A packing plant fills its machines from above and needs a Z-shaped inclined belt conveyor: level where it is loaded, steep in the middle, level again over the machine. People now carry tubs up a platform. The goods are small dry packs and loose goods that rest at 30° or more. The hall is dry, 5 to 40 °C, and works two shifts.

The site builds its own feed hopper over the loading end and can add skirts to our drawing. The receiving machine cannot be moved. If the power fails on a full belt, the goods must not run back. The loader needs an emergency stop within reach. Electrical work follows EN 60204-1.

The maker is a sheet-metal and machine shop building 60 a year. There is no money for moulds or press dies, and two fitters erect each conveyor with a hoist.

| Need | Target or limit |
|---|---|
| Rate | 2,000 packs an hour, or 2 m³/h loose |
| Pack | up to 1 kg, 250 mm long |
| Goods on the belt at once | 40 kg, including a restart when full |
| Feed hopper's mouth (fixed) | 400 mm wide, 1,400 mm long |
| Belt height at loading | at most 550 mm |
| Receiving hopper's rim (fixed) | 2,650 mm above the floor |
| Reach over that rim, without legs | at least 800 mm |
| Drop from belt to rim | at most 400 mm |
| Overall length and width | at most 6.4 m and 1.1 m |
| Mass | at most 400 kg |
| Supply (fixed) | 400 V three-phase socket, neutral and earth, 16 A |
| Run-in points within reach | none open once the feed hopper stands |
| Clearing dirt below the belt | one person, one spanner, 10 minutes |
| Factory cost | at most 6,000 euros |

**Design reasoning**

**Fitting the climb between two hoppers**

The length limit comes first. The frame needs about 200 mm below the belt, so over a 2,650 rim the belt runs at 2,850 or more. From a 550 loading height that is a lift of 2,300. A smooth belt at 20° needs 6.3 m of floor for the slope alone. A cleated belt at 30° needs 3,984, plus 1,400 for the mouth, 800 for the reach and some 350 for pulleys and lower knee: over 6.5 m. Both lose.

Too steep empties the pockets. Behind a 30 mm cleat, goods that rest at 30° fill a wedge 30/tan(slope − 30°) long. At 50° that is 82 mm, or 0.5 litre over a cleat 410 long; at 41° it is 154 mm and 0.95 litre. I take 41°. The incline is 3,760 long and lifts 3,760 × sin 41° = 2,467, from a belt height of 492 to 2,959. The level ends are 1,765 and 990.

The belt is 13.3 m long with 39 cleats, a pitch of about 342, so a 250 mm pack fits. At 0.25 m/s, 0.25 × 3,600 / 0.342 gives 2,630 pockets an hour. The cleats' 410 covers the 400 mouth, and a belt 500 wide leaves bare margins of 45.

**Bending a cleated belt both ways**

At the lower knee the carrying run lifts off its bed unless something holds it down, and the cleats leave only the margins. One wheel a side would turn the belt 41° at once: 2 × 1,200 × sin 20.5° = 840 N at the highest pre-tension, 420 N a wheel. Three wheels a side on a 160 radius share the turn. The middle pair turns it 20.5° and takes 2 × 1,200 × sin 10.25° = 427 N, 214 N a wheel before the load's share. Each wheel stands 11 from the cleats and holds 32 of the margin.

At the upper knee the carrying run bends over a plain roller 89 across. The return run hangs cleats down, so it rides on edge wheels too, and passes under a second full-width roller at the lower knee. Twelve of the twenty wheels have a flange that leaves the belt 3 mm of side play each way. At 1,200 wheels a year and no moulds, they are turned from acetal bar, each with a sealed 6201 bearing.

The return run must also clear the infeed's tray. The last wheel sits 75 under the rails' top, which leaves the cleats 23 above the tray's mouth with a straight belt, 17 with the sag at 600 N, and about 12 at rated load.

**Pulling it, and keeping it from running back**

I rate the belt for 45 kg, all on the slope. Lifting takes 45 × 9.81 × sin 41° = 290 N. With friction and bending I estimate 530 N, still to be tested, or 530 × 0.0525 = 28 N m at the head pulley. A 0.37 kW motor through a 30:1 worm gives 2.58 × 30 × 0.72 = 56 N m. Driving at the head puts the extra pull in the loaded run. An in-line gearmotor pointing sideways, some 360 long, would bring the width to about 1.16 m with the controls on the other side. The worm box lets the motor lie along the frame, and the width is 940.

With 600 N in each run, the pull makes 865 against 335 N. Over half a turn that needs a friction of ln(2.58)/π = 0.30, hence rubber lagging. At 1,200 N a run the head shaft carries at most 2,930 N. At the discs' welds, about 70 from the bearing's middle, 1,465 N bends it with 103 N m. A 40 mm shaft sees 16.3 N/mm² there, a range of 33 in each turn; 30 mm would see 77.

A worm with 72% efficiency can be driven backwards, so it won't hold a full belt. That takes 290 × 0.0525 = 15 N m. A sprag clutch rated 85 N m on the shaft's idle end holds it without wiring. With two supply phases swapped, the motor could peak at 111 N m against it, so a phase relay blocks the start. The relay can't see swapped motor leads; those must be found before the backstop goes on.

The take-up goes to the tail, away from the drive: two M12 rods, 30 mm out and 120 in. The highest pre-stretch, 0.3%, is 40 mm of belt and uses 20 of the 30. The 120 gives slack for splicing.

**A frame from flat sheet, with its end in the air**

The three sections hold 12.2 m of main rail. Rolled 140 channel at 16 kg/m would weigh 195 kg and bring the conveyor to 440 or more. A folded channel 135 × 34 × 3 weighs 4.5 kg/m, 55 kg in all. The laser cuts its bolt holes with the outline, and the brake needs no special die. Angle ties are welded between the rails. Galvanised beds, 2 mm thick, drop in between the flanges and need no paint that the belt would wear off. Guards and trays are folded and bolted to weld nuts.

Legs under the discharge would stand in the packing machine. The last feet therefore end 1,415 short of the head shaft, and the upper knee plates carry the discharge. I estimate 360 N m on the motor's side. The bolts on an arm, the wheel stub's included, sit at most 95 apart in holes with 1 mm of clearance, and 1 mm of slip there drops the head by about 9. Two 12 mm spring pins on each arm of each plate, 97 apart, take 360/0.097 = 3.7 kN each, which is 103 N/mm² on the 3 mm web.

Four stands have nested legs, and one slotted bracket serves both level and slope. Dirt slides down the incline's trays to a flap at the foot, held by two M8 bolts.

Motor, worm box, bearings, clutch, belt and electrics are bought. A starter box hangs on the middle stand, with a second emergency stop on the far infeed rail.

**Putting it up**

Weld and coat the three ladders; build stands, pulleys and wheels on the bench. Fit return wheels and beds. Set infeed and incline on their stands, join them and anchor with sixteen M10, so that nothing can tip. Then sling the discharge, bolt and pin it, and draw in the motor cable. Fit head pulley, tail pulley and knee wheels, thread the belt and splice it in place. Guards, covers and trays follow, then gearmotor and starter box. Test earth and direction, fit the backstop, and test the stops; tension and track.

**Against the brief**

- Rate: met by calculation, 2,630 packs an hour, or 0.95 × 2,630 = 2.5 m³/h; filling to be tested.
- Pack: met for length, about 320 free between the cleats' feet. One kilogram in every pocket makes 6.5/0.342 = 19 kg, under the rated 45.
- 40 kg and full restart: running is met by calculation, 56 N m against 28 at 45 kg. The restart is to be tested, as a worm is less efficient from rest and the belt must not slip.
- Feed mouth: met, within 410 of cleat and 1,500 of flat bed.
- Loading height: met, 492.
- Rim and reach: met. The underside clears the rim for 1,067 before the head shaft, and over the last 800 the lowest piece is at about 2,758. No leg stands there.
- Drop: met, 309.
- Length and width: met, 5.80 m with the take-up fully out and cleats passing, and 0.94 m.
- Mass: estimated at 300 to 340 kg; to be weighed.
- Supply: met, 1.1 A through a five-pin inlet.
- No run-back: met by calculation, 15 N m on an 85 N m clutch.
- Run-in points: missed by the conveyor alone. A guard fills the tail pulley's nip, but the tail's underside and the lower knee's wheels are open. The hopper's skirts must cover both, to a drawing that we still owe the site.
- Loader's emergency stop: missed on the near side. EN 60204-1 asks for 600, and with its bracket level with the rail's top the far one would reach only 495 + 53 + 39 = 587. Its bracket therefore rises 25 above the rail, which puts the stop's top at 495 + 25 + 53 + 39 = 612, or 605 with the stand sunk by 7. The near side needs one too, in place of a link in the starter box; its cable's way past the belt has to be worked out. The hopper must leave both free; reach to be tested.
- EN 60204-1: met for the switches' height, 612 for the lowest. The near side's stop is missing, and the rest is to be tested.
- Clearing dirt: one 13 mm spanner and two bolts open the flap, but the two level trays have six bolts each, and the guard under the lower knee, which catches dirt too, has four. Eighteen bolts out and in would leave 600/36 = 17 seconds each and none for sweeping. The level trays therefore have keyholes: with its bolts slackened, a tray slides 22 and drops off their heads. If a bolt takes 15 seconds out or in, and 5 to slacken or tighten, that makes 12 × 15 + 24 × 5 = 300 seconds and leaves 300 for sweeping. Still missed, as safe access to the head's tray, 2.8 m up, has to be worked out; the time is to be tested.
- Hall and two shifts: not shown. The wear of belt, beds and acetal wheels has to be worked out, and the bought parts' ranges checked for 5 to 40 °C.
- Two fitters and a hoist: not shown. The heaviest lift, the incline on its stands, needs its weight and slinging points.
- Cost: not costed; parts and hours must be priced against the 6,000 euros. Folded sheet, repeated wheels and brackets, a standard worm drive and no moulds serve it.

Some weak spots remain. The short stands can rise 20 but sink only 7, so we must ask the site for its floor's levels. A jam mostly slips the belt without tripping the motor's breaker, and no speed sensor notices it. Slipping rubber can catch fire, so the tail pulley needs a sensor that stops the motor. The starter box's rail has no room left for its relay, so place and wiring have to be worked out. The wires from inlet to main switch stay live with that switch off, so the plug must be pulled before the box is opened; their push-in and shrouded terminals keep fingers off.

The model that follows doesn't have the near side's stop and the speed sensor yet. These two, the skirts' drawing, safe access to the head's tray and the sums still owed for cost, wear and lifting hold up its release.

design.py (build123d, millimetres) builds the pieces and their assembly, and ends with product, the parts list, where each made piece names the folder of its shop programs. Its other words: bodies: what moves as one, the first standing still; joins: how the copies of a body hold; joints: a tree, each at 0 in the pose drawn; stops: copies that meet at the end of a range; couples: gears, screws, belts and cables; order: each copy with the way it comes from, and how far; show: about six seconds of the product at work; stands: false if it is held, hung or bolted down; mounted: what a wall, door or bench holds; carries: the load of its use; yearly: how many are made in a year; spec: the ratings, loads, sizes and flows of such a product; drives: what moves each axis; tools: tool points with their payload; harnesses: wires and cables with their ends, holds and runs, cut to length. Part 1 of 5:

FILE: design.py
"""Z-shaped cleated belt conveyor. x across the belt, y from the tail pulley to the head, z up. The near side (-x) has the gearmotor."""

import math
from collections import defaultdict

from build123d import *


NEAR, FAR = -1, 1
SIDES = (NEAR, FAR)

# The Z, on the rails' top faces. In each section s runs along the rails and n stands square to them.
SLOPE = 41
INFEED_Z = 495
INFEED_L = 1765
INCLINE_L = 3760
HEAD_L = 990

# Rails, ties and beds
HALF_W = 300  # to the outside of the webs
RAIL_H = 135
RAIL_T = 3
RAIL_FLANGE = 34
INCLINE_RAIL_R, GUARD_R, TRAY_R = 5, 3, 2  # inside radii of the long folds
FLANGE_BOLT_X = 280
INFEED_SPAN = (385, INFEED_L - 10)
INCLINE_SPAN = (0, INCLINE_L - 60)
HEAD_SPAN = (60, HEAD_L + 95)
TIE, TIE_T, TIE_HOLE = 30, 4, 13  # angle, and its holes from the toe
INFEED_TIES = [275 + 450 * k for k in range(4)]
INCLINE_TIES = [170 + 560 * k for k in range(7)]
HEAD_TIES = [230, 790]
BED_W, BED_T = 528, 2  # a bed drops in between the rails' flanges
BED_STUD_X, TIE_HOLE_D = 256, 7  # flush studs in the bed; their holes in the ties are drilled after welding
BED_LIP, BED_LIP_ANGLE = 20, 15  # turned down where the belt runs on
CORNER_R = 5  # of beds, guards, feet and the box's pad
INFEED_BED, INCLINE_BED, HEAD_BED = (160, 1680), (85, 3705), (55, HEAD_L - 25)

# Guards and trays
GUARD_H, GUARD_FOOT, GUARD_T = 65, 55, 2
INFEED_GUARD, INCLINE_GUARD, HEAD_GUARD = (-40, 1667), (98, 3618), (142, HEAD_SPAN[1])
INFEED_GUARD_BOLTS = [145 + 275 * k for k in range(6)]
INCLINE_GUARD_BOLTS = [220 + 280 * k for k in range(13)]
HEAD_GUARD_BOLTS = [170 + 280 * k for k in range(4)]
TRAY_T, TRAY_HALF, TRAY_RIM = 1.2, 265, 295
END_TRAY_L, INCLINE_TRAY_H = 800, 50
TRAY_NOTCH = 140  # the rims are cut away at a stand
MIDDLE_TRAY_BOLTS = [100, 860]  # from the joint of the two middle trays
END_TRAY_BOLTS = [180, 740]  # from the joint with the middle tray
HEAD_TRAY, HEAD_TRAY_H = (75, 820), 20  # the cleats of the sagging return run pass over its edge
INFEED_TRAY_H = 12
HEAD_TRAY_BOLTS = [170, 450, 730]
INFEED_TRAY_BOLTS = [-300, 0, 300]  # from midway between the short stands
KEYHOLE, TRAY_SLIDE = 20, 22  # a level tray drops off its slackened bolts' heads once it is pushed that far
KNEE_GUARD_BOLTS, KNEE_GUARD_END = (-185, -30), 43  # s from the lower knee
KNEE_GUARD_HALF, KNEE_GUARD_GAP = 260, 2  # its tongue and the flap's lip; to their neighbours, so that each comes off alone
FLAP_BOLT, FLAP_LIP = 64, 40  # clean-out flap at the foot of the incline's trays
FLAP_SLOTS, FLAP_SLOT, FLAP_SLOT_PITCH, FLAP_SLOT_N = 5, (70, 8), 100, -24  # the dirt behind the lip is seen through them

# Belt
BELT_W, BELT_T = 500, 3
BELT_N = -3  # its carrying face
CLEAT_L, CLEAT_H, CLEAT_T, CLEAT_FOOT = 410, 30, 6, 20
CLEATS = 39  # evenly spaced round the belt
FIRST_CLEAT = 30  # from the top of the tail pulley
PAYLOAD_KG = 45
BELT_TENSION, BELT_PULL = 1200, 530  # N in each run at 0.3% stretch; N more in the carrying run at rated load
SAG, SAG_R = 5, 3000  # of the return run between its wheels

# Pulleys and bend rollers
PULLEY_D, PULLEY_L, CROWN = 102, 520, 1
ROLLER_D, TUBE_T = 89, 4  # bend rollers and the head pulley's tube
HUB_L, HUB_RECESS, HUB_STEP, HUB_BORE = 20, 8, 1, 41
AXLE_D, SPACER_D, SPACER_BORE = 25, 27, 20.2
B6204 = (20, 28.6, 47, 14)  # bore, inner ring, outside, width
B6201 = (12, 18.4, 32, 10)
HUB_PRESS, BUSH_PRESS, WHEEL_PRESS = 0.06, 0.08, 0.1  # hubs in their tubes; the bush in its arm; seats in the wheels
SEAT_PRESS, JOURNAL_PRESS = 0.01, 0.01  # M7 seats of the 6204s' turning outer rings; k6 seats on the knee stubs
AXLE_PLAY, END_PLAY = 0.01, 0.5  # the 6204s' standing inner rings slide on g6 seats, and float this far each way
EDGE, SHOULDER_R, BEARING_EDGE = 0.5, 0.5, 0.6  # chamfers and inside corners of turned pieces; the bearings' corners clear these

# Knees
PLATE_T = 6
LOWER_PLATE = (-88, 128, 62, -RAIL_H, -150)  # s of both ends, n of the top, n of the bottom at both ends
UPPER_PLATE = (-140, 140, 52, -150, -150)
PLATE_R, HEEL_R = 4, 60
LOWER_BOLTS = [(s, n) for s in (-62, 18, 110) for n in (-20, -115)]
UPPER_BOLTS = [(s, n) for s in (-112, 112) for n in (-20, -62)]
UPPER_PINS = [(s, n) for s in (-78, 78) for n in (-19, -116)]  # they carry the overhung head, 360 N m on the motor's side
PIN_D, PIN_L, PIN_WALL, PIN_CHAMFER, PIN_SLOT = 12, 14, 2.5, 2.2, 1.4  # spring pin ISO 8752
COVER_T, COVER_W, TAB_W, TAB_H, TAB_HOLE = 3, 51, 40, 26, 16
COVER_INSET = 0.5  # the roof's edges lie this far inside the tabs' faces
LOWER_TABS, UPPER_TABS = (LOWER_PLATE[0] + TAB_W / 2, LOWER_PLATE[1] - TAB_W / 2), (-105, 105)
SKIRT_T = GUARD_FOOT - COVER_W  # flush with the guards' walls
SKIRT_SINK = 0.2  # its screws lie under the face that the goods slide on
WHEEL_D, WHEEL_W, WHEEL_X, WHEEL_EDGE = 50, 38, 216, 2  # WHEEL_X: the face toward the cleats
WHEEL_SEAT, WHEEL_BORE = 14, 26  # bearing from that face
GUIDE_D, GUIDE_W, GUIDE_FLANK, GUIDE_PLAY = 60, 43, 15, 3  # a guide wheel's flange, and the belt's side play to it
KNEE_GUIDES = {"lower knee": 1, "upper knee": 2}  # which of a knee's wheels, from the tail, has the flange
WHEEL_ARC = 160  # the three wheels of a knee stand on this radius
RETURN_N = -115  # axes of the upper knee's wheels; the return run passes both knees at their level
INFEED_WHEELS = [(1275, -75)]  # s and n; 890 from the tray's mouth, and high enough to keep the sagging run's cleats off its floor
INCLINE_WHEELS = [(1000 + 900 * k, -112) for k in range(3)]
STUB_AF, STUB_D, STUB_TIP = 19, 16, 10
RETURN_STUB = (18, 12.2)  # outside and bore
ROLLER_TRIM = 3  # each way at each end of the upper bend roller, which steers the belt
SHAFT_GROOVE, BORE_GROOVE = (11.5, 1.1), (33.7, 1.3)  # diameter and width: DIN 471, 12 and DIN 472, 32

# Take-up
TAIL_RAIL_L, TAIL_RAIL_H = 460, 128
TAKE_OUT, TAKE_IN = 30, 120  # from the taut belt: to tighten it as it grows; to slacken it for splicing
SLIDER_SPAN, SLIDER_H, SLIDER_T = (-20, 160), 76, 8
SLIDER_SINK = 0.3  # the axle's screw lies under the sliding face
BLOCK_SPAN, BLOCK_H, BLOCK_NECK, BLOCK_EYE = (78, 130), 20, 12, 15  # BLOCK_EYE: the length that is tapped for the rod
BLOCK_PLAY, BLOCK_EDGE = 0.4, 1  # to each face of the rail's web and of its slot; chamfer
BLOCK_FOOT, BLOCK_SCREWS = 13, (86, 101)  # from the slider; two M6
ROD_X, ROD_RISE, ROD_D, ROD_L = 314, 8, 12, 240  # ROD_RISE: above the tail axle, so that belt and weight seat the neck the same way
ROD_NUT, ROD_THIN_NUT = (18, 10.8), (18, 6)  # ISO 4032 and ISO 4035: flats and height
LUG_Y, LUG_T, LUG_W, LUG_H, LUG_DROP = 308, 10, 34, 60, 12  # LUG_DROP: its middle under the rod
NIP_GAP, NIP_T, NIP_H, NIP_FLANGE = 4, 3, 45, 22  # the nip guard keeps this gap to pulley and return run
NIP_TAB_END, NIP_TAB_H, NIP_DROP, NIP_SCREWS = 125, 26, 23, (85, 115)  # from the tail axle

# Head and drive
HEAD_PLATE_SPAN, HEAD_LEG_FROM, HEAD_LEG_N = (-175, 95), -125, -200  # s from the head shaft
HEAD_PLATE_BOLTS = [(s, n) for s in (-150, 72) for n in (-19, -116)]
SHAFT_SLOT_W, SHAFT_SLOT_FROM = 40, -55  # the pulley slides in from the end
SHAFT_D, SHAFT_MID_D, SHAFT_MID_L, DISC_T = 25, 40, 540, 10  # the discs' welds see a stress range of 33 N/mm2
NECK_D, NECK_R, NECK_CONE, NECK_PLAY = 32, 0.8, 8, 2  # up to the bearings: the near one is clamped on its shoulder, the far one has this play
VENT_D, VENT_AT = 4, 31  # in the discs, for welding
KEY_W, KEY_H, KEY_L, KEY_DEPTH = 8, 7, 50, 4  # key and keyway DIN 6885 A
UCFL_L, UCFL_W, UCFL_BOLTS, UCFL_FOOT, UCFL_HUB, UCFL_H, UCFL_RING_D, UCFL_RING_L = 130, 68, 99, 14, 27, 35.8, 33.7, 34.1  # UCFL205
UCFL_EDGE = 1  # of the ring's bore
JACK_LUG, JACK_TENON, JACK_PLAY = (24, 18), (12, 5), 0.2  # width and height; a side in its mortise
JACK_AT, JACK_GAP, JACK_L, JACK_TRIM = 8, 7, 25, 2  # jack screws M8: from the plate, lug to housing, length, and how far they set the bearing each way
GRUBS, GRUB_AT, GRUB_L = (30, 150), UCFL_H - 5, 6  # two M6 in each bearing's ring
FLAT_W, FLAT_DEPTH = 10, 0.5  # on the shaft under them
SHAFT_RING_D, SHAFT_RING_L, END_WASHER_D, END_WASHER_T = 34, 3, 36, 5
GEAR_A, GEAR_H, GEAR_TOP, GEAR_L, GEAR_W, GEAR_HUB, GEAR_G = 63, 72, 102, 144, 103, 112, 95  # worm box 063
GEAR_SIDE, GEAR_SPIGOT, GEAR_PCD, GEAR_HUB_D, GEAR_WORM_D = 53, 80, 95, 40, 28
GEAR_RATIO, GEAR_EFFICIENCY = 30, 0.72
MOTOR_FLANGE_D, MOTOR_FLANGE_T, MOTOR_PCD, MOTOR_SPIGOT, MOTOR_SHAFT_D, MOTOR_SHAFT_L = 160, 10, 130, 110, 14, 30  # IEC 71 B5
MOTOR_D, MOTOR_L, COWL_L, MOTOR_BOX, MOTOR_BOX_TOP, MOTOR_BOX_AT = 138, 213, 55, 88, 112, 88
MOTOR_ENTRY, MOTOR_GLAND_D, MOTOR_GLAND_L = 88, 19, 18  # the gland faces the gearbox
MOTOR_BOX_T, MOTOR_BOX_FLOOR, MOTOR_LID_H = 3, 70, 14  # the terminal box's wall, its floor from the axis, and its lid
BOARD, BOARD_AT, BOARD_PITCH, MOTOR_EARTH = (50, 32, 10), 18, 16, (-26, -14)  # terminal board and earth stud, from the box's middle toward the cowl
POST_D, POST_L, POST_NUT, STAR_LINK = 4, 10, (7, 3.2), (9, 1)  # studs M4 with two nuts each; the links' width and thickness
MOTOR_RPM, MOTOR_NM = 1370, 2.58
ROTOR_D, ROTOR_L = 62, 65
ARM_L, ARM_HUB_R, ARM_EYE_R = 125, 60, 22
BUSH_D, BUSH_L = 26, 16
TORQUE_SPACER = (20, 10.5)  # outside and bore

# Backstop on the head shaft's idle end
CSK25 = (25, 34, 52, 15)  # sprag clutch: bore, inner ring, outside, width
CLUTCH_PRESS = 0.03  # N6 seat, which carries the torque
LOW_KEY_H, LOW_KEY_L, LOW_KEY_DEPTH, LOW_KEY_HUB = 5, 14.8, 3.1, 2  # key and keyways DIN 6885-3 B; two circlips shut the key in
CLUTCH_GROOVE, SHAFT_NOSE = (23.9, 1.3), 6  # DIN 471, 25: diameter and width; the shaft's length past the clutch
CENTRE_D, CENTRE_ANGLE = 5, 60  # the shaft's centre hole
BACKSTOP_D, BACKSTOP_L, BACKSTOP_BORE = 114, 18, 46

# Stands
INFEED_STANDS, INCLINE_STANDS = (540, 1465), (880, 2940)  # s of the brackets
LEG_W, LEG_FLANGE, INNER_LEG_W, INNER_LEG_FLANGE = 70, 25, 63, 22
OUTER_TOP = {"Short": 240, "Middle": 625, "Tall": 1360}
OVERLAP = {"Short": 120, "Middle": 200, "Tall": 260}
RUNGS = {"Short": [173], "Middle": [303, 680], "Tall": [303, 756, 1467, 2035]}
CLAMPS = {"Short": [*RUNGS["Short"], 213], "Middle": [465, 598], "Tall": [1140, 1333]}  # bolts through both legs; a short stand's rung is the nut of one
RUNG_D = 16
LEG_SLOT = 20  # each way from the bolt; a short stand sinks 7 only, until its bracket meets the outer leg
FOOT_L, FOOT_W, FOOT_T = 126, 36, 5
ANCHORS, ANCHOR_HOLE = 100, 11  # for M10, whose washers clear the leg's weld
BRACKET_TOP, BRACKET_BOTTOM, BRACKET_H, BRACKET_FLANGE, BRACKET_BOLTS = 130, 70, 113, 32, 80
PIVOT, LOCK_R, LOCK_ARC, LEG_HEAD = 65, 30, 45, 15  # pivot under the rail, the curved slot, the leg above the pivot

# Starter box on the far middle leg, and the cable's way
BOX_W, BOX_H, BOX_D, BOX_T, BOX_Z, BOX_BOLTS = 300, 200, 110, 1.5, 750, 80
PAD_W, PAD_H, PAD_T, PAD_ARM = 50, 110, 10, 20
LID_T, LID_SCREWS, LID_STUD = 2, (282, 182), (25, 0)
KNUCKLE, HINGE_PIN, HINGE_SEATS = (10, 6, 25), (5.7, 22), (-83, 70)  # outside, bore and length; diameter and length; the lugs' top faces
HINGE_LUG, HINGE_HORN, LID_SWING = 12, (4, 15), 90  # the horn stops the open lid: its thickness, and reach past the pin
PLATE_CLIP, LID_CLIP = (106, 30), (105, -25)  # studs of the two clips between which the loom to the lid hangs
LOOM_SPACER, LOOM_STUD_L = (10, 5.3, 10), 20  # outside, bore and length: it keeps the loom off the box's rim when the lid is open
RIM_W, RIM_T, RIM_BOSS_D, RIM_BOSS_L, GASKET_T, GASKET_GAP = 16, 3, 9, 12, 3, 2
STUD_L, STUD_FLANGE, STUD_WASHER_T = 12, (7.5, 1), 1.6  # ISO 13918 PT and ISO 7089, M6
PANEL_W, PANEL_H, PANEL_T, PANEL_Z, PANEL_SCREWS = 260, 160, 2, 14, (240, 140)
DIN_L, DIN_X, DIN_H, DIN_SCREWS = 182, -38, 7.5, 154
BREAKER, CONTACTOR, RELAY = (53.4, 85, 3, 44), (45, 58, 4, 51), (17.5, 90, 3, 44)  # width, height, poles, and shoulders from the rail
TERMINAL, END_STOP = (5.2, 47.7, 1, 31.5), (6, 44, 1, 20)
COIL_LEDGE, COIL_PITCH = (9, 16), 30  # the coil's two terminals lie on a ledge above the contactor's poles
SWITCH_BLOCK, BUTTON_BLOCK, SCREW_INSET = (44, 44, 3), (30, 40, 1), 6
MOUTH, MOUTH_DROP = (4.4, 6, 8), 12  # a clamp's mouth: width, height and depth; its middle under the face with the screw
SWITCH_AT, EMERGENCY_AT, START_AT, STOP_AT = (56, 40), (112, 40), (45, -40), (80, -40)
DUCT_W, DUCT_H, DUCT_T, DUCT_LIP = 15, 40, 1, 3  # slotted wiring duct, over its cover
DUCT_SLOT, DUCT_PITCH, DUCT_SILL, DUCT_HOLE = 6, 12.5, 4, 5.2
DUCT_SLOTS, TOP_DUCT_X, BOTTOM_DUCT_X = {"Top": 13, "Bottom": 11, "Side": 8}, -106.5, -95  # above the rail, below it and past its end; where the first two begin
BROKEN_FINGER = 11  # of the top duct, where the motor cable's cores cross it
RIVET_D, RIVET_HOLE, RIVET_HEAD, RIVET_INSET = 4, 4.1, (8, 1.2), 12.5  # from the ducts' ends
DEVICE_HOLE, BACKING_D, BACKING_T = 22.5, 60, 1  # 22 mm devices; the emergency stop's yellow disc
DEVICE_NOTCH, DEVICE_KEY = (3.2, 24.1), (3, 12.6)  # IEC 60947-5-1: width, and size across the hole; the barrel's key: width and reach
EARTH_STUD, EARTH_SEAT, EARTH_STUD_L, EARTH_LUG_L, EARTH_LUG_T = (-10, -90), 8, 20, 16, 0.8
OUTER_STUD_X, OUTER_SEAT, FRAME_STUD_AT, BOND_D = -110, 2, (1000, -55), 4.2  # the frame's earth lead, from a stud on the box's top to one on the far incline rail
WELD_SCREW = (14, 2.5, 16)  # the frame's stud, DIN 34817 M6: head's diameter and height, length
INLET_X, SPARE_ENTRY_X, SIDE_GLAND_Y, ENTRY_Z = 63, -112, 65, 50  # the inlet faces the side duct, and each other entry its terminals
INLET_BACK, INLET_PINS_R = 18, 13.25  # its length behind the flange; the pins of IEC 60309-2, 16 A
CONDUIT_D, CONDUIT_T, CONDUIT_N = 20, 1.5, -90
CONDUIT_BUSH = (13, 10, 2)  # bore, length in the tube, collar
INCLINE_CONDUIT, HEAD_CONDUIT_FROM, CROSS_CONDUIT_L = (1420, 3590), 170, 400
ELBOW_R, ELBOW_RISE = 40, 70  # the head conduit turns up to its gland
HEAD_GLAND_S, WEB_GLAND_N = 900, -55
GLAND_NOTCH, GLAND_ROOM = 24, 40  # in the guard's foot and in the bed
CABLE_D, CABLE_R, WIRE_D, GLAND_HOLE, GLAND_THREAD_L, GLAND_H, GLAND_NUT_H = 9, 40, 3.7, 16.2, 10, 23, 5
BARREL_L, CONTACTS_L, BUTTON_TRAVEL, INLET_THREAD_L = 14, 40, 4, 14

# Emergency stop at the loading place, on the far infeed rail, and its cable's way
STATION_X, STATION_S, STATION_N = 340, 590, 25  # the head's top stands 612 above the floor; the bracket's nuts pass the stand's rung
STATION_W, STATION_H, STATION_BASE_H, STATION_T, STATION_ENTRY = 68, 53, 27, 2.5, 15
STATION_SCREWS = [(-20, -27), (20, 27)]
STATION_BLOCK, STATION_POLES = (30, 10, 24), 18  # the contact block sits in the base, so that the lid comes off without wires
SHELF_W, SHELF_H, SHELF_BOLTS = 80, 90, [(-22, -72), (22, -72)]
CLIP_N = -55
INFEED_CLIPS, INCLINE_CLIPS = [(790, CLIP_N + 40), *[(1070 + 280 * k, CLIP_N) for k in range(3)]], [(190 + 280 * k, CLIP_N) for k in range(2)]
KNEE_CLIPS, DROP_CLIPS = [(-70 + 90 * k, CLIP_N) for k in range(3)], [(s, -75) for s in (1175, 1040)]  # over the far lower knee plate; the motor cable's, down to the box
CLIP_SPACER = (10, 4.3, 4)  # under the clips on that plate: they hold the cable clear of its edges
INCLINE_STUDS, HEAD_STUDS = [1395, INCLINE_L - 75], [75]  # inside the near webs: their clips hold the motor cable where it leaves the conduits
CABLE_CLIP, LOOM_CLIP = (CABLE_D, 1.2, 10, 4.4, 16), (14.3, 1.4, 12, 5.3, 15)  # P-clips: bore, band's thickness and width, hole, screw to cable
STUD_CLIP, CLIP_STUD_FLANGE = (CABLE_D, 1.4, 12, 5.3, 13), (13, 1)  # on weld studs M5, whose large flange is the clip's seat

# Fasteners: thread pitch, clearance hole, and sizes of heads and nuts
PITCH = {4: 0.7, 5: 0.8, 6: 1, 8: 1.25, 10: 1.5, 12: 1.75}
CLEAR = {4: 4.5, 5: 5.5, 6: 6.6, 8: 9, 10: 11, 12: 13.5}
FLANGE_HEAD = {8: (13, 8.1, 18, 1.2), 10: (15, 9.2, 22.3, 1.5), 12: (16, 11.5, 26.6, 1.8)}  # DIN 6921
FLANGE_NUT = {5: (8, 5, 11.8, 1), 6: (10, 6, 14.2, 1.1), 8: (13, 8, 17.9, 1.2), 10: (15, 10, 21.8, 1.5)}  # DIN 6923
WELD_NUT = (13, 10, 22.5, 2.5)  # ISO 21670 M8
PILOT_NUT, PILOT, PILOT_HOLE = (19, 8.6), (14.8, 1.4), 15  # weld nut DIN 929 M12: hexagon, pilot, and its hole
SUNK_HEAD = {5: (11.2, 3), 6: (13.44, 4), 8: (17.92, 5)}  # ISO 10642: head and key
CAP_HEAD = {8: (13, 6), 12: (18, 10)}  # ISO 4762: head and key
BUTTON_KEY = {4: 2.5, 5: 3}  # ISO 7380
BONDED_SEAL = (14, 8.7, 1)  # M8: outside, bore, thickness
CLINCH_HOLE = 6.4  # clinch nut M5
CLINCH_STUD_D, CLINCH_STUD_L = 5, 15
SHAFT_CIRCLIP = (1, 1.8, 3.3, 3.4, 1.7, 3.3)  # DIN 471, 12: thickness, width, lug's height and width, plier holes, gap
CLUTCH_CIRCLIP = (1.2, 3, 4.4, 4.4, 2, 5)  # DIN 471, 25
BORE_CIRCLIP = (1.2, 3.2, 5.4, 2.5, 6.6)  # DIN 472, 32: thickness, width, lug's height, plier holes, gap
TAP_L, TAP_RUN_OUT = 24, 4  # blind threads, and the pitches drilled beyond them

# Sizes that follow
WEB_X = HALF_W - RAIL_T
TAIL_WEB_X = WEB_X - RAIL_T
SLIDE_X = TAIL_WEB_X - BLOCK_PLAY  # the sliders' outer faces
SLIDER_X = SLIDE_X - SLIDER_T
SLIDER_TAPS = [(side * NIP_DROP, s) for side in SIDES for s in NIP_SCREWS]
BLOCK_TAPS = [(side * ROD_RISE, s) for side in SIDES for s in BLOCK_SCREWS]
PLATE_X = HALF_W + PLATE_T
BED_N = BELT_N - BELT_T
TIE_N = BED_N - BED_T
PULLEY_N = BED_N - PULLEY_D / 2
HUB_X = PULLEY_L / 2 - HUB_RECESS
BEARING_X = HUB_X - B6204[3]
RING_X = PLATE_X + UCFL_H
NECK_X = RING_X - UCFL_RING_L
SEAT_X = RING_X + SHAFT_RING_L  # where the gearbox's hub and the clutch begin
GEAR_X = SEAT_X + GEAR_HUB / 2
SPIGOT_L = GEAR_HUB / 2 - GEAR_SIDE
ARM_X = GEAR_X - GEAR_SIDE - PLATE_T
BUSH_X = ARM_X + (PLATE_T - BUSH_L) / 2
RATED_NM = int(MOTOR_NM * GEAR_RATIO * GEAR_EFFICIENCY)
JOURNAL_D = SHAFT_D - 0.01  # h7
CIRCLIP_X = SEAT_X + CSK25[3]
SHAFT_ENDS = (-(CIRCLIP_X + SHAFT_NOSE), SEAT_X + GEAR_HUB - 2)  # the driven end stops short of the hub's face, so that the end washer clamps
KEY_X = SHAFT_ENDS[1] - 4 - KEY_L / 2
FLAT_X, FLAT_ANGLES = PLATE_X + GRUB_AT, [a - 90 for a in GRUBS]  # from the keyway
HEX_FROM = WHEEL_W + 2
WHEEL_FLOOR = WHEEL_SEAT + B6201[3]
WALL_X = HALF_W - GUARD_FOOT
JACKS = [(90, UCFL_L / 2), (180, UCFL_W / 2)]  # behind each head bearing and under it: degrees from the top, and reach of the housing
ARM_BORE, ARM_EYE = GEAR_SPIGOT + 0.1, BUSH_D - BUSH_PRESS
BLOCK_ROD = ROD_X - SLIDE_X
BLOCK_STEP, BLOCK_TOP = RAIL_T + 2 * BLOCK_PLAY, BLOCK_ROD + BLOCK_H / 2
ROW = {"left stop": ("End stop", END_STOP), **{f"X1:{k}": ("Terminal", TERMINAL) for k in "123"}, "middle stop": ("End stop", END_STOP),
       "Q1": ("Motor breaker", BREAKER), "K2": ("Phase relay", RELAY), "K1": ("Contactor", CONTACTOR),
       **{f"X2:{k}": ("Earth terminal" if "PE" in k else "Terminal", TERMINAL) for k in ("PE1", "U", "V", "W", "PE2", "N")}, "right stop": ("End stop", END_STOP)}
ROW_WIDTHS = [sizes[0] for _, sizes in ROW.values()]
ROW_X = {tag: DIN_X + sum(ROW_WIDTHS[:k]) + (ROW_WIDTHS[k] - sum(ROW_WIDTHS)) / 2 for k, tag in enumerate(ROW)}
PANEL_TOP, ROW_DUCT_Y = PANEL_Z + PANEL_T, (PANEL_H - DUCT_W) / 2
DUCT_L = {name: slots * DUCT_PITCH for name, slots in DUCT_SLOTS.items()}
SIDE_DUCT_Y, BOX_GLAND_X = ROW_DUCT_Y - DUCT_W / 2 - DUCT_L["Side"], TOP_DUCT_X + BROKEN_FINGER * DUCT_PITCH
DUCTS = {"Top": Pos(TOP_DUCT_X, ROW_DUCT_Y), "Bottom": Pos(BOTTOM_DUCT_X, -ROW_DUCT_Y), "Side": Pos(INLET_X, SIDE_DUCT_Y) * Rot(0, 0, 90)}
CONTACTS_BACK = 4 - BARREL_L - CONTACTS_L  # from the lid's front
HINGE_X, HINGE_Z = (BOX_W + KNUCKLE[0]) / 2, BOX_D + LID_T / 2
INCLINE_TAPS = INCLINE_CLIPS + DROP_CLIPS
SHELF_TAPS = [(STATION_X - HALF_W + x, y) for x, y in STATION_SCREWS]
STATION_BOLTS = [(STATION_S + s, STATION_N + n) for s, n in SHELF_BOLTS]
DIN_ENDS = [DIN_X + k * DIN_SCREWS / 2 for k in (-1, 1)]
TRAY_MIDDLE = sum(INCLINE_STANDS) / 2
TRAY_JOINT = (INCLINE_STANDS[1] - INCLINE_STANDS[0] - TRAY_NOTCH) / 2
INFEED_TRAY = (INFEED_STANDS[0] + TRAY_NOTCH / 2, INFEED_STANDS[1] - TRAY_NOTCH / 2)
KNEE_GUARD = (INFEED_TRAY[1] + KNEE_GUARD_GAP - INFEED_L, KNEE_GUARD_END)
FLAP = (KNEE_GUARD_END + KNEE_GUARD_GAP, TRAY_MIDDLE - TRAY_JOINT - END_TRAY_L - KNEE_GUARD_GAP)
CONDUIT_X = CONDUIT_D / 2 - WEB_X
ELBOW_AT = HEAD_GLAND_S - HEAD_CONDUIT_FROM
ELBOW_LEAN = math.degrees(math.asin((-FLANGE_BOLT_X - CONDUIT_X) / ELBOW_RISE))
CROSSING_S = INCLINE_TIES[2] + TIE - TIE_HOLE + CONDUIT_D / 2
RAIL_GLAND = (CROSSING_S, WEB_GLAND_N)
HALF_SLOPE = math.radians(SLOPE / 2)
UPPER_STUB_S = (WHEEL_ARC - RETURN_N) * math.tan(HALF_SLOPE)
INCLINE_PINS, HEAD_PINS = [(INCLINE_L + s, n) for s, n in UPPER_PINS if s < 0], [(s, n) for s, n in UPPER_PINS if s > 0]

INFEED = Pos(0, 0, INFEED_Z)
LOWER_KNEE = INFEED * Pos(0, INFEED_L) * Rot(SLOPE / 2, 0, 0)
INCLINE = LOWER_KNEE * Rot(SLOPE / 2, 0, 0)
UPPER_KNEE = INCLINE * Pos(0, INCLINE_L) * Rot(-SLOPE / 2, 0, 0)
HEAD = UPPER_KNEE * Rot(-SLOPE / 2, 0, 0)
LOWER, UPPER = 1, -1  # the way a knee turns
TAIL_AXIS = INFEED * Pos(0, 0, PULLEY_N)
HEAD_AXIS = HEAD * Pos(0, HEAD_L, PULLEY_N)
LOWER_AXIS = LOWER_KNEE * Pos(0, 0, (RETURN_N + WHEEL_D / 2 + BELT_T + ROLLER_D / 2) / math.cos(HALF_SLOPE))
UPPER_AXIS = UPPER_KNEE * Pos(0, 0, (BED_N - ROLLER_D / 2) / math.cos(HALF_SLOPE))
MOTOR_GLAND = Pos(0, MOTOR_ENTRY, MOTOR_BOX / 2 - MOTOR_BOX_AT)  # these two in the motor's coordinates
TERMINAL_BOX = Pos(0, MOTOR_BOX_FLOOR, -MOTOR_BOX_AT) * Rot(-90, 0, 0)
OUTER_STUD = Pos(OUTER_STUD_X, BOX_H / 2, ENTRY_Z) * Rot(-90, 0, 0)  # in the box's coordinates

UP = (Align.CENTER, Align.CENTER, Align.MIN)
DOWN = (Align.CENTER, Align.CENTER, Align.MAX)
FLIP = Rot(180, 0, 0)


# ---------------------------------------------------------------- helpers

def knee_point(turn, s, n):
    """A place on either arm of a knee, in the plane of its plate; s = 0 is the mitre."""
    if s == 0:
        return (0, n / math.cos(HALF_SLOPE))
    a = turn * math.copysign(HALF_SLOPE, s)
    return (s * math.cos(a) - n * math.sin(a), s * math.sin(a) + n * math.cos(a))


def knee_wheels(turn):
    n = BELT_N + WHEEL_D / 2 if turn == LOWER else RETURN_N
    centre = (n + turn * WHEEL_ARC) / math.cos(HALF_SLOPE)
    return [(WHEEL_ARC * math.sin(a), centre - turn * WHEEL_ARC * math.cos(a)) for a in (-HALF_SLOPE, 0, HALF_SLOPE)]


def folded(plane, points, t, r=None):
    """Section of folded sheet that lies left of the points; the inside radius is r, or else one thickness."""
    line, r = [Vector(p) for p in points], r or t
    lefts = [Vector(a.Y - b.Y, b.X - a.X).normalized() for a, b in zip(line, line[1:])]
    back = [p + (a + b) * (t / (1 + a.dot(b))) for p, a, b in zip(line, lefts[:1] + lefts, lefts + lefts[-1:])]
    with BuildSketch(plane) as section:
        Polygon(*[(p.X, p.Y) for p in line + back[::-1]], align=None)
        for k in range(1, len(line) - 1):
            inside, outside = (back[k], line[k]) if lefts[k - 1].cross(lefts[k]).Z > 0 else (line[k], back[k])
            fillet(section.vertices().sort_by_distance(inside)[0], r)
            fillet(section.vertices().sort_by_distance(outside)[0], r + t)
    return section.sketch


def sheet_corners(sheet, t):
    """The corners of a folded sheet's blank: the edges that run through its thickness."""
    return sheet.edges().filter_by(GeomType.LINE).filter_by(lambda edge: math.isclose(edge.length, t))


def across(s):
    """The cross-section at s; its normal points to the tail."""
    return Plane.XZ.offset(-s)


def turned(*points):
    """Half section of a round piece, from (diameter, z) or (diameter, z, corner radius)."""
    with BuildSketch(Plane.XZ) as section:
        Polygon(*[(d / 2, z) for d, z, *_ in points], align=None)
        for d, z, r in (p for p in points if len(p) == 3):
            fillet(section.vertices().sort_by_distance((d / 2, z, 0))[0], r)
    return section.sketch


def both_ends(half):
    """An outline that is drawn for +z, after its mirror image."""
    return [(d, -z, *r) for d, z, *r in half[::-1]] + half


def circles(plane, d, points):
    with BuildSketch(plane) as holes:
        with Locations(*points):
            Circle(d / 2)
    return holes.sketch


def tapped_end(d, z, way):
    """Outline of a blind tapped hole in a shaft's end, from its countersunk mouth to the drill's point."""
    core, floor = core_hole(d)
    return [(d + 2 * EDGE, z), (d, z + way * EDGE), (d, z + way * TAP_L), (core, z + way * TAP_L), (core, z + way * floor), (0, z + way * (floor + 0.3 * core))]


def core_hole(d):
    """Tap drill, and its depth under a blind thread."""
    return round(d - PITCH[d], 1), TAP_L + TAP_RUN_OUT * PITCH[d]


def groove(d, size, wall):
    """Outline of a circlip's groove in the diameter d; the ring bears on the wall at that z."""
    return [(d, wall - size[1]), (size[0], wall - size[1]), (size[0], wall), (d, wall)]


def bracket_bolts(stands):
    return [s + k * BRACKET_BOLTS / 2 for s in stands for k in (-1, 1)]


def pivot_of(frame, s):
    return (frame * Pos(0, s, -RAIL_H - PIVOT)).position


def lower_rungs(kind):
    return [z for z in RUNGS[kind] if z < OUTER_TOP[kind] - OVERLAP[kind]]


def upper_rungs(kind):
    return [z for z in RUNGS[kind] if z not in lower_rungs(kind)]


INCLINE_TRAY_HOLES = [TRAY_MIDDLE + k * s for k in (-1, 1) for s in MIDDLE_TRAY_BOLTS + [TRAY_JOINT + s for s in END_TRAY_BOLTS]]
INCLINE_BOTTOM_HOLES = bracket_bolts(INCLINE_STANDS) + INCLINE_TRAY_HOLES + [FLAP_BOLT]
INFEED_TRAY_HOLES = [sum(INFEED_TRAY) / 2 + s for s in INFEED_TRAY_BOLTS]
INFEED_BOTTOM_HOLES = bracket_bolts(INFEED_STANDS) + INFEED_TRAY_HOLES + [INFEED_L + s for s in KNEE_GUARD_BOLTS]
KNEE_TAPS = [knee_point(LOWER, *at) for at in KNEE_CLIPS]
PIVOT_Z = {"Short": pivot_of(INFEED, 0).Z, "Middle": pivot_of(INCLINE, INCLINE_STANDS[0]).Z, "Tall": pivot_of(INCLINE, INCLINE_STANDS[1]).Z}


# ---------------------------------------------------------------- sections

def rail(side, span, top_holes, bottom_holes, web_holes, inset=0, height=RAIL_H, wheels=(), clips=(), r=RAIL_T):
    """Channel with its flanges inward. The origin lies on the outer top edge of the section's rails, at s = 0."""
    web, tip, bolt_x = -side * inset, -side * RAIL_FLANGE, side * (FLANGE_BOLT_X - HALF_W)
    outline = [(tip, -inset), (web, -inset), (web, -inset - height), (tip, -inset - height)]
    with BuildPart() as channel:
        extrude(folded(across(span[1]), outline[::-side], RAIL_T, r), amount=span[1] - span[0])
        for n, holes in ((-inset, top_holes), (-inset - height, bottom_holes)):
            if holes:
                extrude(circles(Plane.XY.offset(n), CLEAR[8], [(bolt_x, s) for s in holes]), amount=RAIL_T, both=True, mode=Mode.SUBTRACT)
        for d, holes in ((CLEAR[10], web_holes), (PILOT_HOLE, wheels), (4, clips if side == FAR else ())):
            if holes:
                extrude(circles(Plane.YZ, d, holes), amount=RAIL_T, both=True, mode=Mode.SUBTRACT)
    return channel.part


def make_infeed_rail(side):
    holes = [(INFEED_L + s, n) for s, n in LOWER_BOLTS if s < 0]
    with BuildPart() as infeed:
        add(rail(side, INFEED_SPAN, INFEED_GUARD_BOLTS[1:], INFEED_BOTTOM_HOLES, holes, wheels=INFEED_WHEELS, clips=INFEED_CLIPS))
        if side == FAR:
            extrude(circles(Plane.YZ, CLEAR[8], STATION_BOLTS), amount=RAIL_T, both=True, mode=Mode.SUBTRACT)
    return infeed.part


def make_tail_rail(side):
    slot = (BLOCK_SPAN[0] - TAKE_OUT, BLOCK_SPAN[1] + TAKE_IN)
    with BuildPart() as tail:
        add(rail(side, (0, TAIL_RAIL_L), INFEED_GUARD_BOLTS[:2], [], [], RAIL_T, TAIL_RAIL_H))
        with BuildSketch(Plane.YZ):  # the slot's ends stop the take-up
            with Locations((sum(slot) / 2, PULLEY_N + ROD_RISE)):
                Rectangle(slot[1] - slot[0], BLOCK_NECK + 2 * BLOCK_PLAY)
        extrude(amount=2 * RAIL_T, both=True, mode=Mode.SUBTRACT)
    return tail.part


def make_incline_rail(side):
    holes = [(s, n) for s, n in LOWER_BOLTS if s > 0] + [(INCLINE_L + s, n) for s, n in UPPER_BOLTS if s < 0] + [(INCLINE_L - UPPER_STUB_S, RETURN_N)]
    with BuildPart() as incline:
        add(rail(side, INCLINE_SPAN, INCLINE_GUARD_BOLTS, INCLINE_BOTTOM_HOLES, holes, wheels=INCLINE_WHEELS, clips=INCLINE_TAPS, r=INCLINE_RAIL_R))
        extrude(circles(Plane.YZ, PIN_D, INCLINE_PINS), amount=RAIL_T, both=True, mode=Mode.SUBTRACT)
        if side == FAR:
            for d, at in ((GLAND_HOLE, RAIL_GLAND), (CLEAR[6], FRAME_STUD_AT)):
                extrude(circles(Plane.YZ, d, [at]), amount=RAIL_T, both=True, mode=Mode.SUBTRACT)
    return incline.part


def make_head_rail(side):
    holes = [(s, n) for s, n in UPPER_BOLTS if s > 0] + [(UPPER_STUB_S, RETURN_N)] + [(HEAD_L + s, n) for s, n in HEAD_PLATE_BOLTS]
    with BuildPart() as head:
        add(rail(side, HEAD_SPAN, HEAD_GUARD_BOLTS, HEAD_TRAY_BOLTS, holes))
        extrude(circles(Plane.YZ, PIN_D, HEAD_PINS), amount=RAIL_T, both=True, mode=Mode.SUBTRACT)
        with BuildSketch(Plane.YZ):
            SlotCenterPoint((HEAD_SPAN[1], PULLEY_N), (HEAD_L + SHAFT_SLOT_FROM, PULLEY_N), SHAFT_SLOT_W)
        extrude(amount=RAIL_T, both=True, mode=Mode.SUBTRACT)
        if side == NEAR:
            extrude(circles(Plane.XY, GLAND_HOLE, [(HALF_W - FLANGE_BOLT_X, HEAD_GLAND_S)]), amount=-RAIL_T, mode=Mode.SUBTRACT)
    return head.part


def make_tie(half=WEB_X):
    """The origin is on the angle's heel; the bed lies on z = 0."""
    with BuildPart() as tie:
        with BuildSketch(Plane.YZ):
            Polygon((0, 0), (TIE, 0), (TIE, TIE_T), (TIE_T, TIE_T), (TIE_T, TIE), (0, TIE), align=None)
        extrude(amount=half, both=True)
        with Locations(*[(side * BED_STUD_X, TIE - TIE_HOLE) for side in SIDES]):
            Hole(TIE_HOLE_D / 2)
    return tie.part


def make_tail_tie():
    return make_tie(TAIL_WEB_X)


def bed(span, ties):
    """The belt slides on this sheet; the lip leads its back and its splice on."""
    start, end = span
    outline = [(start, -BED_LIP * math.tan(math.radians(BED_LIP_ANGLE))), (start + BED_LIP, 0), (end, 0)]
    with BuildPart() as sheet:
        extrude(folded(Plane.YZ, outline, BED_T), amount=BED_W / 2, both=True)
        fillet(sheet_corners(sheet, BED_T), CORNER_R)
        with Locations(*[(side * BED_STUD_X, s) for side in SIDES for s in ties]):
            Hole(CLINCH_STUD_D / 2)
    return sheet.part


def make_infeed_bed():
    return bed(INFEED_BED, INFEED_TIES)


def make_incline_bed():
    return bed(INCLINE_BED, INCLINE_TIES)


def make_head_bed():
    with BuildPart() as sheet:
        add(bed(HEAD_BED, HEAD_TIES))
        with Locations((-FLANGE_BOLT_X, HEAD_GLAND_S)):
            Hole(GLAND_ROOM / 2)  # for the gland's nut
    return sheet.part


def guard(side, span, bolts, gland=None):
    """Angle whose foot lies on the rail and whose wall stands over the belt's edge."""
    wall, bolt_x = -side * GUARD_FOOT, side * (FLANGE_BOLT_X - HALF_W)
    with BuildPart() as angle:
        extrude(folded(across(span[1]), [(0, 0), (wall, 0), (wall, GUARD_H)][::-side], GUARD_T, GUARD_R), amount=span[1] - span[0])
        fillet(sheet_corners(angle, GUARD_T), CORNER_R)
        with Locations(*[(bolt_x, s) for s in bolts]):
            Hole(CLEAR[8] / 2)
        if gland:
            with BuildSketch():  # open, so that the guard comes off past the cable
                SlotCenterPoint((0, gland), (bolt_x, gland), GLAND_NOTCH)
            extrude(amount=GUARD_T, mode=Mode.SUBTRACT)
    return angle.part


def make_infeed_guard(side):
    return guard(side, INFEED_GUARD, INFEED_GUARD_BOLTS)


def make_incline_guard(side):
    return guard(side, INCLINE_GUARD, INCLINE_GUARD_BOLTS)


def make_head_guard(side):
    return guard(side, HEAD_GUARD, HEAD_GUARD_BOLTS, HEAD_GLAND_S if side == NEAR else None)


def tray(span, depth, bolts, slide=0):
    """With a slide, its holes are keyholes: pushed that way along the rails, it drops off the bolts' heads."""
    outline = [(-TRAY_RIM, -TRAY_T), (-TRAY_HALF, -TRAY_T), (-TRAY_HALF, -depth), (TRAY_HALF, -depth), (TRAY_HALF, -TRAY_T), (TRAY_RIM, -TRAY_T)]
    with BuildPart() as pan:
        extrude(folded(across(span[1]), outline, TRAY_T, TRAY_R), amount=span[1] - span[0])
        places = [(side * FLANGE_BOLT_X, s) for side in SIDES for s in bolts]
        if slide:
            with BuildSketch():
                with Locations(*[(x, s - slide / 2) for x, s in places]):
                    SlotCenterToCenter(abs(slide), CLEAR[8], rotation=90)
                with Locations(*[(x, s - slide) for x, s in places]):
                    Circle(KEYHOLE / 2)
            extrude(amount=-TRAY_T, mode=Mode.SUBTRACT)
        else:
            with Locations(*places):
                Hole(CLEAR[8] / 2)
    return pan.part


def make_middle_tray():
    return tray((0.5, TRAY_JOINT), INCLINE_TRAY_H, MIDDLE_TRAY_BOLTS)


def notched_tray(span, depth, bolts, rims_from, slide=0):
    """Its rims are cut away where it passes over a stand."""
    with BuildPart() as pan:
        add(tray(span, depth, bolts, slide))
        Box(2 * HALF_W, 2 * rims_from, 4 * TRAY_T, align=DOWN, mode=Mode.SUBTRACT)
    return pan.part


def make_end_tray():
    return notched_tray((1, END_TRAY_L), INCLINE_TRAY_H, END_TRAY_BOLTS, TRAY_NOTCH)


def make_head_tray():
    return tray(HEAD_TRAY, HEAD_TRAY_H, HEAD_TRAY_BOLTS, TRAY_SLIDE)


def make_infeed_tray():
    """Closes the infeed's underside from the take-up to the knee stand"""
    return notched_tray((INFEED_SPAN[0], INFEED_TRAY[1]), INFEED_TRAY_H, INFEED_TRAY_HOLES, INFEED_TRAY[0] + TRAY_SLIDE, -TRAY_SLIDE)


def tube(outside, bore, length):
    with BuildPart() as sleeve:
        Cylinder(outside / 2, length, align=UP)
        Hole(bore / 2)
    return sleeve.part


def turned_ring(outside, bore, length):
    with BuildPart() as ring:
        add(tube(outside, bore, length))
        chamfer(ring.edges().filter_by(GeomType.CIRCLE), EDGE)
    return ring.part


def make_conduit(length):
    return tube(CONDUIT_D, CONDUIT_D - 2 * CONDUIT_T, length)


def make_head_conduit():
    """Runs along z and turns up toward +x, so that the cable is kept from the head pulley"""
    with BuildPart() as conduit:
        with BuildLine(Plane.XZ):
            FilletPolyline((0, 0), (0, ELBOW_AT), (ELBOW_RISE, ELBOW_AT), radius=ELBOW_R)
        with BuildSketch():
            Circle(CONDUIT_D / 2)
            Circle(CONDUIT_D / 2 - CONDUIT_T, mode=Mode.SUBTRACT)
        sweep()
    return conduit.part


def make_conduit_bush():
    """Keeps the cable off the tube's cut edge; z = 0 is the tube's end"""
    (bore, length, collar), plug = CONDUIT_BUSH, CONDUIT_D - 2 * CONDUIT_T  # the plug's ribs, which grip in the raw bore, are left off
    with BuildPart() as bush:
        revolve(turned((bore, -length), (plug - 1, -length), (plug, 2 - length), (plug, 0), (CONDUIT_D, 0), (CONDUIT_D, collar), (bore, collar, 1.5)), Axis.Z)
    return bush.part

# ---------------------------------------------------------------- knees

def knee_plate(turn, sizes, bolts, tabs):
    """The origin is the corner of the rails' top faces, in the middle of the plate's thickness; z is the mitre."""
    before, after, top, low_before, low_after = sizes
    heel = (turn * (low_before - low_after) / (2 * math.sin(HALF_SLOPE)), (low_before + low_after) / (2 * math.cos(HALF_SLOPE)))
    ends = [knee_point(turn, s, n) for s, n in ((before, top), (before, low_before), (after, low_after), (after, top))]
    with BuildPart() as plate:
        with BuildSketch(Plane.YZ) as outline:
            Polygon(*ends[:2], heel, *ends[2:], knee_point(turn, 0, top), align=None)
            fillet([outline.vertices().sort_by_distance((*p, 0))[0] for p in ends + [knee_point(turn, 0, top)]], PLATE_R)
            fillet(outline.vertices().sort_by_distance((*heel, 0))[0], HEEL_R)
            with Locations(*[knee_point(turn, s, n) for s, n in bolts], *knee_wheels(turn)):
                Circle(CLEAR[10] / 2, mode=Mode.SUBTRACT)
            with Locations(*[knee_point(turn, s, top - TAB_HOLE) for s in tabs]):
                Circle(6 / 2, mode=Mode.SUBTRACT)
        extrude(amount=PLATE_T / 2, both=True)
    return plate.part


def make_lower_knee_plate(side):
    with BuildPart() as plate:
        add(knee_plate(LOWER, LOWER_PLATE, LOWER_BOLTS, LOWER_TABS))
        with Locations(LOWER_KNEE.inverse() * LOWER_AXIS * Pos(side * PLATE_T / 2, 0) * Rot(0, side * 90, 0)):
            CounterSinkHole(CLEAR[8] / 2, SUNK_HEAD[8][0] / 2, counter_sink_angle=90)  # flush screw of the roller's axle
        if side == FAR:
            extrude(circles(Plane.YZ, 4, KNEE_TAPS), amount=PLATE_T, both=True, mode=Mode.SUBTRACT)
    return plate.part


def make_upper_knee_plate():
    with BuildPart() as plate:
        add(knee_plate(UPPER, UPPER_PLATE, UPPER_BOLTS, UPPER_TABS))
        extrude(circles(Plane.YZ, PIN_D, [knee_point(UPPER, *at) for at in UPPER_PINS]), amount=PLATE_T, both=True, mode=Mode.SUBTRACT)
        with BuildSketch(Plane.YZ):  # the slot lies square to the belt's load on the roller
            with Locations((0, (UPPER_KNEE.inverse() * UPPER_AXIS).position.Z)):
                SlotCenterToCenter(2 * ROLLER_TRIM, CLEAR[8])
        extrude(amount=PLATE_T, both=True, mode=Mode.SUBTRACT)
    return plate.part


def knee_arm(turn, s):
    return Rot(turn * math.copysign(SLOPE / 2, s), 0, 0) * Pos(0, s)


def knee_cover(side, turn, sizes, tabs):
    """Roof over the belt's edge; x = 0 is the knee plate's inner face. Two tabs lie on that plate, and at the upper knee two more carry the skirt."""
    before, after, top = sizes[:3]
    root, middle = 3 * COVER_T, -side * COVER_W / 2
    edges = [Pos(), Pos(2 * middle, 0) * Rot(0, 0, 180)] if turn == UPPER else [Pos()]
    with BuildPart() as tab:
        extrude(folded(Plane.XZ, [(-side * root, top), (0, top), (0, top - TAB_H)][::-side], COVER_T), amount=TAB_W / 2, both=True)
        extrude(circles(Plane.YZ, CLINCH_HOLE, [(0, top - TAB_HOLE)]), amount=COVER_T, both=True, mode=Mode.SUBTRACT)
    with BuildPart() as cover:
        roof = folded(Plane.YZ.offset(middle), [knee_point(turn, s, top) for s in (after, 0, before)], COVER_T)
        extrude(roof, amount=COVER_W / 2 - COVER_INSET, both=True)
        with Locations(*[knee_arm(turn, s) * edge for s in tabs for edge in edges]):
            with Locations((0, 0, top)):
                Box(2 * root, TAB_W + 2 * COVER_T, 4 * COVER_T, mode=Mode.SUBTRACT)  # bend reliefs
            add(tab.part)
    return cover.part


def make_lower_knee_cover(side):
    return knee_cover(side, LOWER, LOWER_PLATE, LOWER_TABS)


def make_upper_knee_cover():
    return knee_cover(NEAR, UPPER, UPPER_PLATE, UPPER_TABS)


def skirt_screws():
    return [knee_point(UPPER, s, UPPER_PLATE[2] - TAB_HOLE) for s in UPPER_TABS]


def make_knee_skirt():
    """Carries the guards' wall on round the upper knee, at their height above the belt; placed as the knee plate, with +x toward the goods."""
    before, after, top = UPPER_PLATE[:3]
    corners = [knee_point(UPPER, s, n) for s, n in ((0, 0), (after, 0), (after, top), (0, top), (before, top), (before, 0))]
    with BuildPart() as skirt:
        with BuildSketch(Plane.YZ) as outline:
            Polygon(*corners, align=None)
            fillet([outline.vertices().sort_by_distance((*p, 0))[0] for p in corners[1:]], PLATE_R)
            fillet(outline.vertices().sort_by_distance((0, 0, 0))[0], ROLLER_D / 2 - BED_N)
        extrude(amount=SKIRT_T / 2, both=True)
        with Locations(*[Pos(SKIRT_T / 2, *at) * Rot(0, 90, 0) for at in skirt_screws()]):
            CounterSinkHole(CLEAR[5] / 2, SUNK_HEAD[5][0] / 2 + SKIRT_SINK, counter_sink_angle=90)
    return skirt.part


def knee_guard_holes(n):
    return [knee_arm(LOWER, s) * Pos(side * FLANGE_BOLT_X, 0, n) for s in KNEE_GUARD_BOLTS for side in SIDES]


def edge_notches(plane, length):
    """They narrow a sheet from the trays' rims to between the stands' brackets, that far each way."""
    with BuildSketch(plane) as notches:
        with GridLocations(2 * TRAY_RIM, 0, 2, 1):
            RectangleRounded(2 * (TRAY_RIM - KNEE_GUARD_HALF), 2 * length, GUARD_T / 2)
    return notches.sketch


def make_knee_guard():
    """Shuts the lower knee from below; a tongue reaches over the stand to the infeed tray"""
    start, end = KNEE_GUARD
    with BuildPart() as pan:
        extrude(folded(Plane.YZ, [knee_point(LOWER, s, -RAIL_H) for s in (end, 0, start)], GUARD_T), amount=TRAY_RIM, both=True)
        extrude(edge_notches(Plane(knee_arm(LOWER, start) * Pos(0, 0, -RAIL_H)), TRAY_NOTCH), amount=-GUARD_T, mode=Mode.SUBTRACT)
        with Locations(*knee_guard_holes(-RAIL_H)):
            Hole(CLEAR[8] / 2, GUARD_T)
    return pan.part


def make_clean_out_flap():
    """Its lip closes the end tray's mouth; with its two bolts out, what has slid down the trays falls free. z = 0 lies on the rails"""
    start, end = FLAP
    with BuildPart() as flap:
        extrude(folded(Plane.YZ, [(end, -FLAP_LIP), (end, 0), (start, 0)], GUARD_T), amount=TRAY_RIM, both=True)
        extrude(edge_notches(Plane(Pos(0, end)), 3 * GUARD_T), amount=-FLAP_LIP, mode=Mode.SUBTRACT)
        with Locations(*[(side * FLANGE_BOLT_X, FLAP_BOLT) for side in SIDES]):
            Hole(CLEAR[8] / 2)
        with BuildSketch(across(end)):
            with Locations((0, FLAP_SLOT_N)):
                with GridLocations(FLAP_SLOT_PITCH, 0, FLAP_SLOTS, 1):
                    SlotOverall(*FLAP_SLOT)
        extrude(amount=GUARD_T, mode=Mode.SUBTRACT)
    return flap.part


def belt_wheel(back):
    """Seat for a 6201, between a shoulder and a circlip; back is the outline behind the tread."""
    seat, width = B6201[2] - WHEEL_PRESS, back[-1][1]
    inside = [(seat + 1, 0), (seat, 1), *groove(seat, BORE_GROOVE, WHEEL_SEAT), (seat, WHEEL_FLOOR, SHOULDER_R), (WHEEL_BORE, WHEEL_FLOOR),
              (WHEEL_BORE, width - EDGE), (WHEEL_BORE + 2 * EDGE, width)]
    with BuildPart() as wheel:
        revolve(turned((WHEEL_D, 0, WHEEL_EDGE), *back, *inside[::-1]), Axis.Z)
    return wheel.part


def make_wheel():
    return belt_wheel([(WHEEL_D, WHEEL_W, WHEEL_EDGE)])


def make_guide_wheel():
    """Its flange keeps the belt's edge under the guards, and the cleats off the wheels"""
    root = BELT_W / 2 + GUIDE_PLAY - WHEEL_X
    rim = root + (GUIDE_D - WHEEL_D) / 2 * math.tan(math.radians(GUIDE_FLANK))
    return belt_wheel([(WHEEL_D, root, SHOULDER_R), (GUIDE_D, rim, 1), (GUIDE_D, GUIDE_W - EDGE), (GUIDE_D - 2 * EDGE, GUIDE_W)])


def make_return_stub():
    """A screw clamps a return wheel's bearing through it on a weld nut in the rail's web, and ends flush with the web's outside"""
    return turned_ring(*RETURN_STUB, WEB_X - PILOT_NUT[1] - WHEEL_X - WHEEL_FLOOR)


def make_knee_stub(end=HALF_W - WHEEL_X):
    """z = 0 is the wheel's face toward the cleats; seat for a 6201."""
    start, corners, d = HEX_FROM, STUB_AF + 3.5, B6201[0] + JOURNAL_PRESS
    seat = [(d - 1, STUB_TIP), (d, STUB_TIP + 1), *groove(d, SHAFT_GROOVE, WHEEL_SEAT), (d, WHEEL_FLOOR, SHOULDER_R)]
    with BuildPart() as stub:
        with BuildSketch(Plane.XY.offset(start)):
            RegularPolygon(STUB_AF / 2, 6, major_radius=False)
        extrude(amount=end - start)
        revolve(turned((0, start), (STUB_AF - EDGE, start), (corners, start + 2), (corners, end - 2), (STUB_AF - EDGE, end), (0, end)), Axis.Z, mode=Mode.INTERSECT)
        revolve(turned((0, STUB_TIP), *seat, (STUB_D - 2 * EDGE, WHEEL_FLOOR), (STUB_D, WHEEL_FLOOR + EDGE), (STUB_D, start), (0, start)), Axis.Z)
        fillet(stub.edges().filter_by(GeomType.CIRCLE).filter_by_position(Axis.Z, start, start).sort_by(SortBy.RADIUS)[0], SHOULDER_R)
        revolve(turned((0, end), *tapped_end(10, end, -1)), Axis.Z, mode=Mode.SUBTRACT)
    return stub.part
